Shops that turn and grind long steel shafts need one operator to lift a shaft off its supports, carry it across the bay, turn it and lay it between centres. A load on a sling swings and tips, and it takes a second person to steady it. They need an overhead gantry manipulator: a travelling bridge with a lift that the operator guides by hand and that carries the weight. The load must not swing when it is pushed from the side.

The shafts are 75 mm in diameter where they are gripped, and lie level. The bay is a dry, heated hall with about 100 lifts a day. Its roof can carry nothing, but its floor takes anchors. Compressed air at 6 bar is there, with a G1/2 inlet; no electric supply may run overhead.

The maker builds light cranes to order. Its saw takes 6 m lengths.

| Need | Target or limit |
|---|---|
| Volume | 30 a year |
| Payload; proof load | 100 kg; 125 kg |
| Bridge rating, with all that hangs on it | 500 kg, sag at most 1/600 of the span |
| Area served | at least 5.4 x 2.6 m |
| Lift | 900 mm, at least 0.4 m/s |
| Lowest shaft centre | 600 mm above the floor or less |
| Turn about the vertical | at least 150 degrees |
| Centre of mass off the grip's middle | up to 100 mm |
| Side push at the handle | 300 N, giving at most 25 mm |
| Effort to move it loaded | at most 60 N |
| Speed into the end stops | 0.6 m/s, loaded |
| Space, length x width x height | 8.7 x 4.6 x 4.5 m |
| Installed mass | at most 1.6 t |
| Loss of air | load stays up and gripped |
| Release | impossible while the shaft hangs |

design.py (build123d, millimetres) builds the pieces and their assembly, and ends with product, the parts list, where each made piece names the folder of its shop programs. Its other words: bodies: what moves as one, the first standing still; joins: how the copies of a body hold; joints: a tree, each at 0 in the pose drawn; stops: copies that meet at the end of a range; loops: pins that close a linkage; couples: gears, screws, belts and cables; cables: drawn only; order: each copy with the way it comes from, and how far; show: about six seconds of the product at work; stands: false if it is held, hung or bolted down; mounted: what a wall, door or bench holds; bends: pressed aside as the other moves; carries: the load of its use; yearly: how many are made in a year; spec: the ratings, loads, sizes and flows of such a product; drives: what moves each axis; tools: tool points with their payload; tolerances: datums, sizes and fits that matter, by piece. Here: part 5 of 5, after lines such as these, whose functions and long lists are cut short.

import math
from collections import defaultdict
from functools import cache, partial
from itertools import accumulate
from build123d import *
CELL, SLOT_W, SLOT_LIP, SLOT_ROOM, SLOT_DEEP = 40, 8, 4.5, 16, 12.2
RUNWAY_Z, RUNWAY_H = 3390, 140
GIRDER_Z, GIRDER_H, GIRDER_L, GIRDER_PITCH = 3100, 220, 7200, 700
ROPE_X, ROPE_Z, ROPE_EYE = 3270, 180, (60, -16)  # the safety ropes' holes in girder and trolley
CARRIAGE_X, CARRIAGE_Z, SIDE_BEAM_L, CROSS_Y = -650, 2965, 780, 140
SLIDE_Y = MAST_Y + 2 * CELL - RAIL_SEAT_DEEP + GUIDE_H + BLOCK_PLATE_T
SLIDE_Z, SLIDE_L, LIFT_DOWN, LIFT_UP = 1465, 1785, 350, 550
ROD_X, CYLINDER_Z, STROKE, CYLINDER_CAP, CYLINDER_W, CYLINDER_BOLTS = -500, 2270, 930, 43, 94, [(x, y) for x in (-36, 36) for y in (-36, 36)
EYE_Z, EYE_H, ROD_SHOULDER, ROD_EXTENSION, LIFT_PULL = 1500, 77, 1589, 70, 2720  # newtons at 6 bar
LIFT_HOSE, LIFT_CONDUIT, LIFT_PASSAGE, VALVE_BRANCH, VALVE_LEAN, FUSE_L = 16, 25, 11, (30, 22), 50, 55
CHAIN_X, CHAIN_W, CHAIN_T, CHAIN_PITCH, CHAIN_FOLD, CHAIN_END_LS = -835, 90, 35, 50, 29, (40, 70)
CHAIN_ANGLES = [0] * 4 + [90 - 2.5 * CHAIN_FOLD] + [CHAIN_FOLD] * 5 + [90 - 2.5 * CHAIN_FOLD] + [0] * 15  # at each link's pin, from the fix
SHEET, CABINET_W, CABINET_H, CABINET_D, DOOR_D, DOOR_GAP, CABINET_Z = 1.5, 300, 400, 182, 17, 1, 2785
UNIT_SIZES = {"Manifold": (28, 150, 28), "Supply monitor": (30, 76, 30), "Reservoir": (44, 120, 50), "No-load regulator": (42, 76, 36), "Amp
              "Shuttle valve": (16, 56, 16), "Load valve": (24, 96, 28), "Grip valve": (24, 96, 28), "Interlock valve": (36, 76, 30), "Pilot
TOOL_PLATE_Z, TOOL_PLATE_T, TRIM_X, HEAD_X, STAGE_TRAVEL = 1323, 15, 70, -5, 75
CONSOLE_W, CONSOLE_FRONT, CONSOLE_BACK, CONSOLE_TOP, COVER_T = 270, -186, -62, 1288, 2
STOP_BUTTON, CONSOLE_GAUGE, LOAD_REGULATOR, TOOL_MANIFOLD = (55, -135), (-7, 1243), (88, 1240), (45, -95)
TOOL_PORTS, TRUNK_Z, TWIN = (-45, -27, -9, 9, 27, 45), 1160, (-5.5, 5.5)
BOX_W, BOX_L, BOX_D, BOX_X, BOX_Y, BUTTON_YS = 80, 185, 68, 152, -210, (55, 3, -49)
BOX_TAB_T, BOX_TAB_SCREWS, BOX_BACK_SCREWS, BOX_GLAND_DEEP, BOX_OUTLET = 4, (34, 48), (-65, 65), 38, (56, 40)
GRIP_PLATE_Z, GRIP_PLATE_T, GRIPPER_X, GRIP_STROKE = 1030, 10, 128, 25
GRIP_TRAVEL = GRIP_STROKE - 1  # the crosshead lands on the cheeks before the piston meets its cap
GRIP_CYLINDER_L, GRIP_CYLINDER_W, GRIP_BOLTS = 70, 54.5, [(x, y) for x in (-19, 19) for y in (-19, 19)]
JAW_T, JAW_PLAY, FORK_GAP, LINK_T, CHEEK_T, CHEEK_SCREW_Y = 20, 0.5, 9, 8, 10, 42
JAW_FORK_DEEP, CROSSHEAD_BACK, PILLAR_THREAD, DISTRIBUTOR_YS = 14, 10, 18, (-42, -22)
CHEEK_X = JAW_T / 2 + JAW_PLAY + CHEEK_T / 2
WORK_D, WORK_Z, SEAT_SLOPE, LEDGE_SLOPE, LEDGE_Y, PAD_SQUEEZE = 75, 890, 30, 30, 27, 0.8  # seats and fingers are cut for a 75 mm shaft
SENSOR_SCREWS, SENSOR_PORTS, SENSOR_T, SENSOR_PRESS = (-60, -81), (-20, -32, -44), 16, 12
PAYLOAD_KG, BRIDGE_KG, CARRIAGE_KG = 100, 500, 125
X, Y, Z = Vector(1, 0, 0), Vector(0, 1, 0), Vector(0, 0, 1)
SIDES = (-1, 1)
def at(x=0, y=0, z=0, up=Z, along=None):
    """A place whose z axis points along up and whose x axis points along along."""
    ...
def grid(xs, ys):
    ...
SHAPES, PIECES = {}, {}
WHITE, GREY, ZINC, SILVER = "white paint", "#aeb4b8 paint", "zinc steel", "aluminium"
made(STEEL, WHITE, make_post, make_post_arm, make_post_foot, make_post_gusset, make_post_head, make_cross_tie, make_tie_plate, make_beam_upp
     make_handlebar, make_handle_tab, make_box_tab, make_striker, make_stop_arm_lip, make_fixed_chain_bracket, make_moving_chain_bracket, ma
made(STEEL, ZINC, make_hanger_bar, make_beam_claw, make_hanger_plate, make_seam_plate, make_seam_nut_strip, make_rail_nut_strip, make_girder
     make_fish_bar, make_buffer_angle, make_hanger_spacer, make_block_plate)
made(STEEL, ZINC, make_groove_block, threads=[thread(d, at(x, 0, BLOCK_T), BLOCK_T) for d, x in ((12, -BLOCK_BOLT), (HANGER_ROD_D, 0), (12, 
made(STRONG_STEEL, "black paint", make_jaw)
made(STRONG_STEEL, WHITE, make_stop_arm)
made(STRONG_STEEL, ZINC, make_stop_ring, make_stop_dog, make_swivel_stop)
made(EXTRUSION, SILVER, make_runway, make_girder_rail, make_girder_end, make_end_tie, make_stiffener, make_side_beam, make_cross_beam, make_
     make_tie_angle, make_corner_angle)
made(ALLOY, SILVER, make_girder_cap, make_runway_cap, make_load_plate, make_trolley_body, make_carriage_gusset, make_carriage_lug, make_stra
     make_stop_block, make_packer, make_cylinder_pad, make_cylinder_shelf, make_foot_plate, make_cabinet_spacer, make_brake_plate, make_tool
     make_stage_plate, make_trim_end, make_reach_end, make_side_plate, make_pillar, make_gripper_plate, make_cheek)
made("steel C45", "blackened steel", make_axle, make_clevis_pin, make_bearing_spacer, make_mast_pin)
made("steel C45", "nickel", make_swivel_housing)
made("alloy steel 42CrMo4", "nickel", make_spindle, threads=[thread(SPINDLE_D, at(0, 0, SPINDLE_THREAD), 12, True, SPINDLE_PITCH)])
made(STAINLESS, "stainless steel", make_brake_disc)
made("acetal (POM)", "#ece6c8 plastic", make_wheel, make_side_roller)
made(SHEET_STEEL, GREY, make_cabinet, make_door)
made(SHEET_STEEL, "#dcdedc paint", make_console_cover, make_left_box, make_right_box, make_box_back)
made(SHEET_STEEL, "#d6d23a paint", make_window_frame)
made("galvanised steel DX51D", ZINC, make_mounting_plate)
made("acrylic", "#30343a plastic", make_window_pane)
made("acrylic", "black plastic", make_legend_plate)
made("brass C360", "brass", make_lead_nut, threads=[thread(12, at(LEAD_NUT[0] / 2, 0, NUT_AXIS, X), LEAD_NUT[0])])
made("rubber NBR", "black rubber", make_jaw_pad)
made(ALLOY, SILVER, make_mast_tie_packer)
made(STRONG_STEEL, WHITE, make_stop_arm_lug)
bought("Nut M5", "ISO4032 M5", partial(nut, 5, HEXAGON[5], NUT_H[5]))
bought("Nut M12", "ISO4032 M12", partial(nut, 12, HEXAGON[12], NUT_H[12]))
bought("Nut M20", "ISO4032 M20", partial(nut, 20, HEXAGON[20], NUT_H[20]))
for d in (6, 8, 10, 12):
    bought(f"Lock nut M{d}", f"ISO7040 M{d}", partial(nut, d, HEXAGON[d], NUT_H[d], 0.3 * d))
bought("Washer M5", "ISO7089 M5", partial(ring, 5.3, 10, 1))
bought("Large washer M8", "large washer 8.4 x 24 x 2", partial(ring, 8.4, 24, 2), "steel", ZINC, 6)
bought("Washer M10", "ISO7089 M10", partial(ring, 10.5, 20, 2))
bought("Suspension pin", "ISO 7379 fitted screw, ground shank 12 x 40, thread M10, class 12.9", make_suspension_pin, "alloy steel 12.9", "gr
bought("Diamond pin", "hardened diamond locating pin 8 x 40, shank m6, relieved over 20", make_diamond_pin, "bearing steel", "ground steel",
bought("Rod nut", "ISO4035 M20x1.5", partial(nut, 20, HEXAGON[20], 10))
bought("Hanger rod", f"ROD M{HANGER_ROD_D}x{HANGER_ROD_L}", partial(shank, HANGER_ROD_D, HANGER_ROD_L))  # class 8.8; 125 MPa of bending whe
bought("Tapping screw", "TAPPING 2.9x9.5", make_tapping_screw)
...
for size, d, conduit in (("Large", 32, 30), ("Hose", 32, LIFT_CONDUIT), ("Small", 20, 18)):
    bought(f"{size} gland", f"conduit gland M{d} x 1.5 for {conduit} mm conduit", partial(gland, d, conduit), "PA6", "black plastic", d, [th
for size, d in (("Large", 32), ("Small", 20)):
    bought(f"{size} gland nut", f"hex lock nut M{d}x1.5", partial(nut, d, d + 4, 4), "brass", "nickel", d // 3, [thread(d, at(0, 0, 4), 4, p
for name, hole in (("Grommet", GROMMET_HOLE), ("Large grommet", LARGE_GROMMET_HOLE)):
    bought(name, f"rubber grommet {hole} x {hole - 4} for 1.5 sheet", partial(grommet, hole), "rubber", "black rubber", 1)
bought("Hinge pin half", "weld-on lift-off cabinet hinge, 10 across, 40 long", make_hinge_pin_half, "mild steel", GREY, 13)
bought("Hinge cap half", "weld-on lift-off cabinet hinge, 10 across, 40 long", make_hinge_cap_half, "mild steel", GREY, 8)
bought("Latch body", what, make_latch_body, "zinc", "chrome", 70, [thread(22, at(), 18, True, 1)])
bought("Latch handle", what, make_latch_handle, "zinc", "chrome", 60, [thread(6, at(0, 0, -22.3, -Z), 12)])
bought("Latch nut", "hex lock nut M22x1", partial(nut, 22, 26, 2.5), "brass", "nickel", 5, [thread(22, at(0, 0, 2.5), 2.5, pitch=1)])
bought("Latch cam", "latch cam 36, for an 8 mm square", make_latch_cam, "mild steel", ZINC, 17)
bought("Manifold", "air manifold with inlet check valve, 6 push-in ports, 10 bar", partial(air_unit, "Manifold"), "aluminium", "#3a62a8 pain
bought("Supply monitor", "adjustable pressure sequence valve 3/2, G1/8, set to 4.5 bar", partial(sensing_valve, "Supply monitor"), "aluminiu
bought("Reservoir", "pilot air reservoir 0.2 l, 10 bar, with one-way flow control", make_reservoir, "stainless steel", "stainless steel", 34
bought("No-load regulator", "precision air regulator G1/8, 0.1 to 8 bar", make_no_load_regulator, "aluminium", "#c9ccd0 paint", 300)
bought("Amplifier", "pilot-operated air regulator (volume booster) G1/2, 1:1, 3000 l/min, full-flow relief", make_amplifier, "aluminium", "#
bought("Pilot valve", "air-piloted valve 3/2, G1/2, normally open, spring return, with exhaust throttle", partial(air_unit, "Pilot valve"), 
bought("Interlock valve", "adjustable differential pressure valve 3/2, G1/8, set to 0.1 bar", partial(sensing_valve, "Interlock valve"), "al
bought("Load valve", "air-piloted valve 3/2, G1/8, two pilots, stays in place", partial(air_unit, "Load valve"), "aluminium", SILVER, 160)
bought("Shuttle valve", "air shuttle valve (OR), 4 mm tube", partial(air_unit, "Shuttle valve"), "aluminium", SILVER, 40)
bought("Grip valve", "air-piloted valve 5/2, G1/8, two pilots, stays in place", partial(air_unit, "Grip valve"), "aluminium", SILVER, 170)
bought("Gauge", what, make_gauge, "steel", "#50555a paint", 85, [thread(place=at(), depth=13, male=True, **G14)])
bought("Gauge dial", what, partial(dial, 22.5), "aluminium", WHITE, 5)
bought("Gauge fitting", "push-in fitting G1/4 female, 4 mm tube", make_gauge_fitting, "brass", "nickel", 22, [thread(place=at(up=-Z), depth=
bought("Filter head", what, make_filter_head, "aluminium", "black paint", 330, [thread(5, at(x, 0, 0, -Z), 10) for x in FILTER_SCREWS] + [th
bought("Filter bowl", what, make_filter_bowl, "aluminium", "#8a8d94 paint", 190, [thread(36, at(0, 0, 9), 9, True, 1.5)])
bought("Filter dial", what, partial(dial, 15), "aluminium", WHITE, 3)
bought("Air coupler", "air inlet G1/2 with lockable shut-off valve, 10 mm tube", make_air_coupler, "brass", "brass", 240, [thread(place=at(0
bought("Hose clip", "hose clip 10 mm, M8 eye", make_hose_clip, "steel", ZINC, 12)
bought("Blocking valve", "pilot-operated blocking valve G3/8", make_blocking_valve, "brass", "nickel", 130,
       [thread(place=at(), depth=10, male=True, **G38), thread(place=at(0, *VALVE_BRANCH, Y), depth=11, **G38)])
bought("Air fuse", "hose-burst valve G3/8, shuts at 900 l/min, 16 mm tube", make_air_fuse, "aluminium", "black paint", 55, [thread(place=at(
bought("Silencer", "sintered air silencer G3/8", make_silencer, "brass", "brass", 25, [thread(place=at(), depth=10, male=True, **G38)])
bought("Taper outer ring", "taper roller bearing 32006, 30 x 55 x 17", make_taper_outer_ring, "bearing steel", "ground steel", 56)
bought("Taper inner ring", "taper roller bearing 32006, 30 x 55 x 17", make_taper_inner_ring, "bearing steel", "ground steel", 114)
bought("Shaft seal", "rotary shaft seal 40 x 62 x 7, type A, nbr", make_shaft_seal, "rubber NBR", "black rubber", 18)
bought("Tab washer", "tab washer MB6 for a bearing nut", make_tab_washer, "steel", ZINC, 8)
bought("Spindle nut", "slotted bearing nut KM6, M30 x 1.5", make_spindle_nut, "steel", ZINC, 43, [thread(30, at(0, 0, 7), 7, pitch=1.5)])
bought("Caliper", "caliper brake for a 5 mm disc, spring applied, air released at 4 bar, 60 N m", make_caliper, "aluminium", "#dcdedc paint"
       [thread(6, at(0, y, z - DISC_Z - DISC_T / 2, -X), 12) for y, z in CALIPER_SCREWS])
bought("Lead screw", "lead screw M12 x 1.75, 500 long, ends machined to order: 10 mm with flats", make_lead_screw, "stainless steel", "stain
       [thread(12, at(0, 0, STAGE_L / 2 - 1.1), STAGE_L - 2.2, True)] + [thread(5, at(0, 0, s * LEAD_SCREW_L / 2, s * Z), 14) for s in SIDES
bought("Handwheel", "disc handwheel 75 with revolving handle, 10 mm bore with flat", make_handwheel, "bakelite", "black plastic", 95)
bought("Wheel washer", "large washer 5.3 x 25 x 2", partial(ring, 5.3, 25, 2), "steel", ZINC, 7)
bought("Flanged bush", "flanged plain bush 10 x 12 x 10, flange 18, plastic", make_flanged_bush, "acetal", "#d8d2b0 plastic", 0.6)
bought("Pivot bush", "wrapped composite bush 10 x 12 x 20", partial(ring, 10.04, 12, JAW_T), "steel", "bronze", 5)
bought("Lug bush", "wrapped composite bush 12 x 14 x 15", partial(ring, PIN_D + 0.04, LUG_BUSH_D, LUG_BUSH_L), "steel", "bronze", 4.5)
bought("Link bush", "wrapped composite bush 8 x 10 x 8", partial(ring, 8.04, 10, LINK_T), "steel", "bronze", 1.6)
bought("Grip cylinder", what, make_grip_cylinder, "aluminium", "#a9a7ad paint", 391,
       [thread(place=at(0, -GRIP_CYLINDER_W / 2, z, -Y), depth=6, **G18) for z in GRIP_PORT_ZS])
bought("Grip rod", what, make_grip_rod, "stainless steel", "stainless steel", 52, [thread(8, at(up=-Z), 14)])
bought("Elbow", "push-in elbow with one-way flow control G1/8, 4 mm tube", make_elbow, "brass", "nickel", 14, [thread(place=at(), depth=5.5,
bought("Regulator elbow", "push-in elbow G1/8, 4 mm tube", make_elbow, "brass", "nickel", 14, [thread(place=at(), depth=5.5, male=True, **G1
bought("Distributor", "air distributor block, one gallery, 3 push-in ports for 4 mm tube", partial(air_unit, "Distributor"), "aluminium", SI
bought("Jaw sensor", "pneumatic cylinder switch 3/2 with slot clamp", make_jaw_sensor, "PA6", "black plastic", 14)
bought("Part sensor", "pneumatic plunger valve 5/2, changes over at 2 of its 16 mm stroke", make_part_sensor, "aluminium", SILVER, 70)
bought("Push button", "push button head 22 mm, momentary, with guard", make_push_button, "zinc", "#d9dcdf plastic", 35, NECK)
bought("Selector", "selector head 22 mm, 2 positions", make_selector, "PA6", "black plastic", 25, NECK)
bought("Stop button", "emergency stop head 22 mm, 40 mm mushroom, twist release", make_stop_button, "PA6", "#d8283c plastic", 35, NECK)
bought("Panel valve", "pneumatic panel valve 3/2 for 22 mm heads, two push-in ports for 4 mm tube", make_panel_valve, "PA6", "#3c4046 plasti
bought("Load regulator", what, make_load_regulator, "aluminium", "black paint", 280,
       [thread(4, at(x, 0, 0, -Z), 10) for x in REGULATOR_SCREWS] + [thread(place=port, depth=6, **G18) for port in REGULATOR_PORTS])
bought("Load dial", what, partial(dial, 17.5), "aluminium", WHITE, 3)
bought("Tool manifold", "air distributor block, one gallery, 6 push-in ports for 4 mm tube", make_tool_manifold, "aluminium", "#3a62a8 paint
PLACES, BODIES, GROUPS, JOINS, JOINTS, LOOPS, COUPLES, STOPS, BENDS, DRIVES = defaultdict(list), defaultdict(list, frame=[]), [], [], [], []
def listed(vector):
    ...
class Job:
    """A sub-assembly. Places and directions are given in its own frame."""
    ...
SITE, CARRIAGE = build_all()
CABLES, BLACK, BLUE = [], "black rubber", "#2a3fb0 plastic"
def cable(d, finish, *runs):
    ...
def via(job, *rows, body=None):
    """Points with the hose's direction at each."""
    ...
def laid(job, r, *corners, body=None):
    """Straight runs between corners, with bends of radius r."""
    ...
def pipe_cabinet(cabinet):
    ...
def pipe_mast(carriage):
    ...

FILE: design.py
def pipe_tool(tool):
    """A harness runs under the console from the left box to the right one; single tubes branch from it."""
    def in_tool(place, *point):
        return (tool.origin.inverse() * place * Pos(*point)).position

    def branch(finish, *corners):
        x = corners[-1][0]
        cable(4, finish, laid(tool, 15, *corners, (x, trunk_y, TRUNK_Z), (x - 20, trunk_y, TRUNK_Z)))

    left, right = (box.origin for box in tool.boxes)
    top, port_z, trunk_y = BOX_L / 2, SHEET + 40, TOOL_MANIFOLD[1]
    for box, (s, port) in grid(tool.boxes, list(zip(SIDES, TWIN))):
        for x, y, (u, v) in zip((0, 15, 20), BUTTON_YS, ((2, 3.5), (4, 0), (2, -3.5))):
            bypass = [((s * x, top - 34, port_z + 4), -Y), ((s * x, y + 45, port_z + 4), -Y)] if x else []
            cable(4, BLUE, via(box, ((s * u, top - 2, BOX_GLAND_DEEP + v), -Y), *bypass, ((port, y + 10, port_z), -Y), ((port, y + 3, port_z), -Y)))
    turn = in_tool(left, -94, *BOX_OUTLET)
    cable(17, BLACK, laid(tool, 51, in_tool(left, -24, *BOX_OUTLET), turn, (turn.X, trunk_y, TRUNK_Z), (100, trunk_y, TRUNK_Z)))  # twelve tubes
    cable(12, BLACK, laid(tool, 36, (100, trunk_y, TRUNK_Z), (165, trunk_y, TRUNK_Z), (165, -215, 1240), in_tool(right, 0, top + 52, BOX_GLAND_DEEP), in_tool(right, 0, top - 2, BOX_GLAND_DEEP)))  # six tubes
    x, z = CONSOLE_GAUGE
    cable(4, BLUE, laid(tool, 15, (x, CONSOLE_FRONT + 21, z), (x, -141, z), (x, -141, 1190), (turn.X, -160, TRUNK_Z), (turn.X, -190, TRUNK_Z)))
    feed, *outlets = [(TOOL_MANIFOLD[0] + x, trunk_y, CONSOLE_TOP - 25) for x in TOOL_PORTS]
    for outlet in outlets:
        branch(BLUE, outlet)
    supply, run = [[(STOP_BUTTON[0] - x, STOP_BUTTON[1] + y, z) for x, z in ((3, CONSOLE_TOP - 40), (28, CONSOLE_TOP - 40), (28, 1212))] for y in TWIN]
    branch(BLUE, *supply)
    cable(4, BLUE, laid(tool, 15, *run, (*feed[:2], 1212), feed))
    for place, x in zip(PLACES["Regulator elbow"], (60, 95)):
        port = in_tool(place, 0, 7, 13)
        cable(4, BLACK, laid(tool, 40, port, (port.X, port.Y, 1150), (x, trunk_y, TRUNK_Z), (x - 50, trunk_y, TRUNK_Z)))

    # The head's five tubes rise from its middle to the middle of its travel, so that they are never longer than drawn
    def to_harness(x, *runs):
        cable(4, BLACK, *runs, via(tool, ((x, trunk_y, TRUNK_Z - 16), Z), ((x + 16, trunk_y, TRUNK_Z), X)))

    head, plate = Job("", "head", tool.origin * Pos(HEAD_X - TRIM_X, 0, 0)), GRIP_PLATE_Z + GRIP_PLATE_T
    socket = plate + UNIT_SIZES["Distributor"][2] + 3
    for k, (y, over, x) in enumerate(zip(DISTRIBUTOR_YS, (34, 44), (-10, -5))):
        for s, elbow in zip(SIDES, PLACES["Elbow"][k::2]):
            port = [(head.origin.inverse() * elbow * Pos(0, v, 13)).position for v in (7, 28)]
            cable(4, BLACK, laid(head, 12, *port, (s * 75, -57, plate + over), (s * 14, y, plate + over), (s * 14, y, socket)))
        to_harness(x, via(head, ((0, y, socket), Z), ((0, y, plate + over), Z)))
    x, socket, over = GRIPPER_X - GRIP_CYLINDER_W / 2 - 7, plate + 39, plate + 66
    sensor_x = CHEEK_X + (CHEEK_T + SENSOR_T) / 2 - GRIPPER_X
    seated, *others = [[(sensor_x, y, GRIP_PLATE_Z + z) for y in (-13, -64 - 8 * k)] for k, z in enumerate(SENSOR_PORTS)]
    cable(4, BLACK, laid(head, 14, *seated, (sensor_x, -64, over + 4), (-x, TWIN[0], over + 4), (-x, TWIN[0], socket)))
    cable(4, BLACK, laid(head, 14, (-x, TWIN[1], socket), (-x, TWIN[1], over), (x, TWIN[1], over), (x, TWIN[1], socket)))
    to_harness(12, laid(head, 14, (x, TWIN[0], socket), (x, TWIN[0], over), (24, TWIN[0], over), (24, -25, over)))
    for u, (port, out) in zip((5, 0), others):
        to_harness(u, laid(head, 14, port, out, (u, out[1], plate), (u, out[1], plate + 30)))


def hang_ropes():
    """A wire rope through each trolley catches the bridge or the carriage if a pin fails."""
    eye_z, hole_z = RUNWAY_Z + ROPE_EYE[1], GIRDER_Z + ROPE_Z
    for side, (end, reach) in grid(SIDES, ((-1, 300), (1, 190))):
        def rope(d, finish, *rows):
            cable(d, finish, via(girder, *[((side * x, y, z), (side * u, v, w)) for (x, y, z), (u, v, w) in rows]))

        def splice(share):
            return low + (high - low) * share, high - low

        girder, low, high = Job("", "bridge", Pos(0, end * GIRDER_PITCH / 2, 0)), Vector(3415, 15 - reach, 3100), Vector(3425, -110, 3300)
        rope(5, "white plastic", splice(0.4), splice(1), ((3450, -70, 3352), (0, 0.3, 1)), ((3425, -ROPE_EYE[0], eye_z), (-1, 0, 0)), ((3378, -ROPE_EYE[0], eye_z), (-1, 0, 0)),
             ((3290, 40, 3345), (-0.3, 1, -0.2)), ((ROPE_X, 92, 3308), (0, 0, -1)), ((ROPE_X, 55, hole_z), (0, -1, 0)), ((ROPE_X, -55, hole_z), (0, -1, 0)),
             ((3350, 25 - reach, 3085), (0.3, -0.45, -1)), ((3385, -reach, 3050), (1, -0.2, 0)), splice(0), splice(0.72))
        for share in (0.4, 0.6):
            rope(13, SILVER, splice(share), splice(share + 0.12))
    x, z = ROPE_EYE
    for s, e in grid(SIDES, SIDES):  # through both holes of a carriage trolley and under the side beam
        trolley, inner, outer = Job("", "carriage", at(CARRIAGE_X + s * GIRDER_PITCH / 2, e * GIRDER_PITCH / 2, GIRDER_Z)), -45 * e, 36 * e
        eye, under = Vector(x, inner, z), Vector(30, inner, CARRIAGE_Z - CELL - 10 - GIRDER_Z)
        ends = [under + (eye - under) * share for share in (0.3, 0.45, 0.55, 0.7)]
        cable(5, "white plastic", laid(trolley, 15, ends[0], eye, (x, outer, z), (-x, outer, z), (-x, inner, z), (-under.X, inner, under.Z), under, ends[3]))
        for ferrule in (ends[:2], ends[2:]):
            cable(13, SILVER, laid(trolley, 0, *ferrule))


pipe_cabinet(CARRIAGE.cabinet)
pipe_mast(CARRIAGE)
pipe_tool(CARRIAGE.tool)
hang_ropes()


@cache
def shape(piece):
    return SHAPES[piece]()


def copies(piece):
    return [place * shape(piece) for place in PLACES[piece]]


def lift_moves(start, end):
    """The lift's travel in steps of two pitches, in each of which the drag chain's bend rolls on by one link."""
    first, last = (round(z / (2 * CHAIN_PITCH)) for z in (start, end))
    way, moves = 1 if last > first else -1, []
    for n in range(first + way, last + way, way):
        folds = {f"chain link {k + 1}": (CHAIN_ANGLES[k - n] if k >= n else 0) - CHAIN_ANGLES[k] for k in range(1, 14)}
        moves.append({"move": {"lift": 2 * CHAIN_PITCH * n, **folds}, "seconds": 0.2, "steady": True})
    return moves


if __name__ == "__main__":
    assembly = Compound(children=[
        *copies("Post foot"),  # Post foot
        *copies("Post"),  # Post
        *copies("Post gusset"),  # Post gusset
        *copies("Post arm"),  # Post arm
        *copies("Post head"),  # Post head
        *copies("Anchor"),  # Anchor
        *copies("Beam lower flange"),  # Beam lower flange
        *copies("Beam web"),  # Beam web
        *copies("Beam upper flange"),  # Beam upper flange
        *copies("Bolt M12x35"),  # Bolt M12x35
        *copies("Nut M12"),  # Nut M12
        *copies("Cross tie"),  # Cross tie
        *copies("Tie plate"),  # Tie plate
        *copies("Bolt M12x30"),  # Bolt M12x30
        *copies("Runway"),  # Runway
        *copies("Groove block"),  # Groove block
        *copies("Hanger plate"),  # Hanger plate
        *copies("Hanger rod"),  # Hanger rod
        *copies("Nut M20"),  # Nut M20
        *copies("Hanger bar"),  # Hanger bar
        *copies("Hanger spacer"),  # Hanger spacer
        *copies("Beam claw"),  # Beam claw
        *copies("Bolt M12x120"),  # Bolt M12x120
        *copies("Trolley body"),  # Trolley body
        *copies("Side roller"),  # Side roller
        *copies("Dowel 8x40"),  # Dowel 8x40
        *copies("Diamond pin"),  # Diamond pin
        *copies("Axle"),  # Axle
        *copies("Wheel"),  # Wheel
        *copies("Wheel bearing outer ring"),  # Wheel bearing outer ring
        *copies("Wheel bearing inner ring"),  # Wheel bearing inner ring
        *copies("Circlip 12"),  # Circlip 12
        *copies("Trolley buffer"),  # Trolley buffer
        *copies("Stop block"),  # Stop block
        *copies("Lock nut M12"),  # Lock nut M12
        *copies("Runway cap"),  # Runway cap
        *copies("Screw M8x25"),  # Screw M8x25
        *copies("Girder rail"),  # Girder rail
        *copies("Fish bar"),  # Fish bar
        *copies("Button screw M8x12"),  # Button screw M8x12
        *copies("Girder end"),  # Girder end
        *copies("Flanged bush"),  # Flanged bush
        *copies("Stiffener"),  # Stiffener
        *copies("Seam nut strip"),  # Seam nut strip
        *copies("Seam plate"),  # Seam plate
        *copies("Button screw M6x16"),  # Button screw M6x16
        *copies("Load plate"),  # Load plate
        *copies("Girder lug"),  # Girder lug
        *copies("Lug bush"),  # Lug bush
        *copies("End tie"),  # End tie
        *copies("Tie angle"),  # Tie angle
        *copies("Slot nut"),  # Slot nut
        *copies("Screw M8x16"),  # Screw M8x16
        *copies("Girder cap"),  # Girder cap
        *copies("Cross beam"),  # Cross beam
        *copies("Mast plate"),  # Mast plate
        *copies("Screw M8x20"),  # Screw M8x20
        *copies("Back plate"),  # Back plate
        *copies("Mast"),  # Mast
        *copies("Rail nut strip"),  # Rail nut strip
        *copies("Lift rail"),  # Lift rail
        *copies("Screw M4x20"),  # Screw M4x20
        *copies("Buffer angle"),  # Buffer angle
        *copies("Screw M8x18"),  # Screw M8x18
        *copies("Lift buffer"),  # Lift buffer
        *copies("Cylinder shelf"),  # Cylinder shelf
        *copies("Cylinder pad"),  # Cylinder pad
        *copies("Lift cylinder"),  # Lift cylinder
        *copies("Lift rod"),  # Lift rod
        *copies("Screw M10x30"),  # Screw M10x30
        *copies("Blocking valve"),  # Blocking valve
        *copies("Air fuse"),  # Air fuse
        *copies("Silencer"),  # Silencer
        *copies("Rod nut"),  # Rod nut
        *copies("Rod eye"),  # Rod eye
        *copies("Side beam"),  # Side beam
        *copies("Profile cap"),  # Profile cap
        *copies("Carriage lug"),  # Carriage lug
        *copies("Strap"),  # Strap
        *copies("Carriage gusset"),  # Carriage gusset
        *copies("Corner angle"),  # Corner angle
        *copies("Hose clip"),  # Hose clip
        *copies("Screw M8x14"),  # Screw M8x14
        *copies("Mast pin"),  # Mast pin
        *copies("Mast tie packer"),  # Mast tie packer
        *copies("Mast tie"),  # Mast tie
        *copies("Screw M8x40"),  # Screw M8x40
        *copies("Slide"),  # Slide
        *copies("Foot plate"),  # Foot plate
        *copies("Screw M8x30"),  # Screw M8x30
        *copies("Clevis"),  # Clevis
        *copies("Screw M6x20"),  # Screw M6x20
        *copies("Spindle"),  # Spindle
        *copies("Swivel stop"),  # Swivel stop
        *copies("Screw M8x35"),  # Screw M8x35
        *copies("Swivel buffer"),  # Swivel buffer
        *copies("Swivel housing"),  # Swivel housing
        *copies("Brake disc"),  # Brake disc
        *copies("Stop ring"),  # Stop ring
        *copies("Stop dog"),  # Stop dog
        *copies("Screw M5x25"),  # Screw M5x25
        *copies("Taper outer ring"),  # Taper outer ring
        *copies("Taper inner ring"),  # Taper inner ring
        *copies("Bearing spacer"),  # Bearing spacer
        *copies("Shaft seal"),  # Shaft seal
        *copies("Tab washer"),  # Tab washer
        *copies("Spindle nut"),  # Spindle nut
        *copies("Brake plate"),  # Brake plate
        *copies("Caliper"),  # Caliper
        *copies("Screw M6x16"),  # Screw M6x16
        *copies("Tool plate"),  # Tool plate
        *copies("Saddle spacer"),  # Saddle spacer
        *copies("Saddle"),  # Saddle
        *copies("Stage block"),  # Stage block
        *copies("Screw M4x16"),  # Screw M4x16
        *copies("Lead nut"),  # Lead nut
        *copies("Screw M5x20"),  # Screw M5x20
        *copies("Screw M8x55"),  # Screw M8x55
        *copies("Lock nut M8"),  # Lock nut M8
        *copies("Stage plate"),  # Stage plate
        *copies("Side plate"),  # Side plate
        *copies("Stage rail"),  # Stage rail
        *copies("Console cover"),  # Console cover
        *copies("Legend plate"),  # Legend plate
        *copies("Tool manifold"),  # Tool manifold
        *copies("Button screw M4x10"),  # Button screw M4x10
        *copies("Gauge"),  # Gauge
        *copies("Gauge dial"),  # Gauge dial
        *copies("Gauge fitting"),  # Gauge fitting
        *copies("Load regulator"),  # Load regulator
        *copies("Load dial"),  # Load dial
        *copies("Stop button"),  # Stop button
        *copies("Panel valve"),  # Panel valve
        *copies("Regulator elbow"),  # Regulator elbow
        *copies("Handlebar"),  # Handlebar
        *copies("Handle tab"),  # Handle tab
        *copies("Box tab"),  # Box tab
        *copies("Left box"),  # Left box
        *copies("Push button"),  # Push button
        *copies("Large gland"),  # Large gland
        *copies("Large gland nut"),  # Large gland nut
        *copies("Large grommet"),  # Large grommet
        *copies("Screw M5x12"),  # Screw M5x12
        *copies("Nut M5"),  # Nut M5
        *copies("Box back"),  # Box back
        *copies("Tapping screw"),  # Tapping screw
        *copies("Right box"),  # Right box
        *copies("Selector"),  # Selector
        *copies("Grommet"),  # Grommet
        *copies("Gripper plate"),  # Gripper plate
        *copies("Grip cylinder"),  # Grip cylinder
        *copies("Grip rod"),  # Grip rod
        *copies("Washer M5"),  # Washer M5
        *copies("Screw M5x80"),  # Screw M5x80
        *copies("Crosshead"),  # Crosshead
        *copies("Link"),  # Link
        *copies("Link bush"),  # Link bush
        *copies("Dowel 8x32"),  # Dowel 8x32
        *copies("Jaw"),  # Jaw
        *copies("Pivot bush"),  # Pivot bush
        *copies("Jaw pad"),  # Jaw pad
        *copies("Dowel 8x20"),  # Dowel 8x20
        *copies("Cheek"),  # Cheek
        *copies("Dowel 10x40"),  # Dowel 10x40
        *copies("Elbow"),  # Elbow
        *copies("Jaw sensor"),  # Jaw sensor
        *copies("Distributor"),  # Distributor
        *copies("Screw M4x12"),  # Screw M4x12
        *copies("Part sensor"),  # Part sensor
        *copies("Screw M4x25"),  # Screw M4x25
        *copies("Pillar"),  # Pillar
        *copies("Dowel 8x18"),  # Dowel 8x18
        *copies("Lead screw"),  # Lead screw
        *copies("Reach end"),  # Reach end
        *copies("Handwheel"),  # Handwheel
        *copies("Wheel washer"),  # Wheel washer
        *copies("Trim end"),  # Trim end
        *copies("Clevis pin"),  # Clevis pin
        *copies("Circlip 20"),  # Circlip 20
        *copies("Packer"),  # Packer
        *copies("Stop arm"),  # Stop arm
        *copies("Striker"),  # Striker
        *copies("Stop arm lip"),  # Stop arm lip
        *copies("Stop arm lug"),  # Stop arm lug
        *copies("Moving chain bracket"),  # Moving chain bracket
        *copies("Bracket rib"),  # Bracket rib
        *copies("Small gland"),  # Small gland
        *copies("Small gland nut"),  # Small gland nut
        *copies("Fixed chain bracket"),  # Fixed chain bracket
        *copies("Fixed chain end"),  # Fixed chain end
        *copies("Chain link"),  # Chain link
        *copies("Moving chain end"),  # Moving chain end
        *copies("Lock nut M6"),  # Lock nut M6
        *copies("Cabinet"),  # Cabinet
        *copies("Hinge pin half"),  # Hinge pin half
        *copies("Standoff"),  # Standoff
        *copies("Mounting plate"),  # Mounting plate
        *copies("Manifold"),  # Manifold
        *copies("Supply monitor"),  # Supply monitor
        *copies("Reservoir"),  # Reservoir
        *copies("No-load regulator"),  # No-load regulator
        *copies("Amplifier"),  # Amplifier
        *copies("Shuttle valve"),  # Shuttle valve
        *copies("Load valve"),  # Load valve
        *copies("Grip valve"),  # Grip valve
        *copies("Interlock valve"),  # Interlock valve
        *copies("Pilot valve"),  # Pilot valve
        *copies("Screw M4x8"),  # Screw M4x8
        *copies("Screw M4x10"),  # Screw M4x10
        *copies("Hose gland"),  # Hose gland
        *copies("Filter head"),  # Filter head
        *copies("Filter bowl"),  # Filter bowl
        *copies("Filter dial"),  # Filter dial
        *copies("Screw M5x10"),  # Screw M5x10
        *copies("Door"),  # Door
        *copies("Hinge cap half"),  # Hinge cap half
        *copies("Window frame"),  # Window frame
        *copies("Window pane"),  # Window pane
        *copies("Latch body"),  # Latch body
        *copies("Latch handle"),  # Latch handle
        *copies("Latch nut"),  # Latch nut
        *copies("Latch cam"),  # Latch cam
        *copies("Button screw M6x10"),  # Button screw M6x10
        *copies("Cabinet spacer"),  # Cabinet spacer
        *copies("Large washer M8"),  # Large washer M8
        *copies("Screw M8x65"),  # Screw M8x65
        *copies("Air coupler"),  # Air coupler
        *copies("Block plate"),  # Block plate
        *copies("Lift block"),  # Lift block
        *copies("Rail brake"),  # Rail brake
        *copies("Screw M8x90"),  # Screw M8x90
        *copies("Suspension pin"),  # Suspension pin
        *copies("Washer M10"),  # Washer M10
        *copies("Lock nut M10"),  # Lock nut M10
    ])

product = {
    "name": "Overhead gantry manipulator",
    "yearly": 30,
    "pieces": PIECES,
    "bodies": dict(BODIES),
    "joins": JOINS,
    "joints": JOINTS,
    "loops": LOOPS,
    "couples": COUPLES,
    "stops": STOPS,
    "bends": BENDS,
    "drives": DRIVES,
    "tools": [{"on": "Gripper plate-1", "at": [ROD_X + HEAD_X, SLIDE_Y, WORK_Z], "payload_kg": PAYLOAD_KG}],
    "tolerances": {"together": [["Mast plate", "Mast"]]},
    "cables": CABLES,
    "order": GROUPS + SITE.steps,
    "stands": False,
    "mounted": [f"{piece}-{k + 1}" for piece in ("Post foot", "Anchor") for k in range(len(PLACES[piece]))],
    "show": [{"move": {"left grip": GRIP_TRAVEL, "right grip": GRIP_TRAVEL}, "seconds": 0.5}, *lift_moves(0, -300),
             {"move": {"left grip": 0, "right grip": 0}, "seconds": 0.5}, *lift_moves(-300, 300),
             {"move": {"carriage": 1400, "bridge": -1200, "swivel": 90}, "seconds": 1.6}, *lift_moves(300, 0),
             {"move": {"left grip": GRIP_TRAVEL, "right grip": GRIP_TRAVEL}, "seconds": 0.5},
             {"move": {"carriage": 0, "bridge": 0, "swivel": 0, "left grip": 0, "right grip": 0}, "seconds": 1.6}],
    "carries": [{"on": [f"Jaw-{k}" for k in range(1, 5)], "newtons": round(9.81 * PAYLOAD_KG)}],
    "spec": {"grams": 1320000,
             "loads": [{"on": "Mast-1", "newtons": round(9.81 * (BRIDGE_KG - CARRIAGE_KG)), "way": [0, 0, -1]},  # with the carriage, the bridge's rating
                       {"on": "Handlebar-1", "newtons": 300, "way": [0, 1, 0]}],
             "mates": [["Air coupler-1", "G1/2"]],
             "flows": [{"of": "air", "bar": 6, "in": listed((PLACES["Air fuse"][0] * Pos(0, 0, FUSE_L - 12)).position), "out": [ROD_X + 26, SLIDE_Y, CYLINDER_Z + CYLINDER_CAP + 10], "bore": 9}],
             "work": [{"drive": "lift", "by": "fluid", "out": "lift", "travel": LIFT_DOWN + LIFT_UP, "newtons": round(9.81 * PAYLOAD_KG), "rated": LIFT_PULL}]},
}
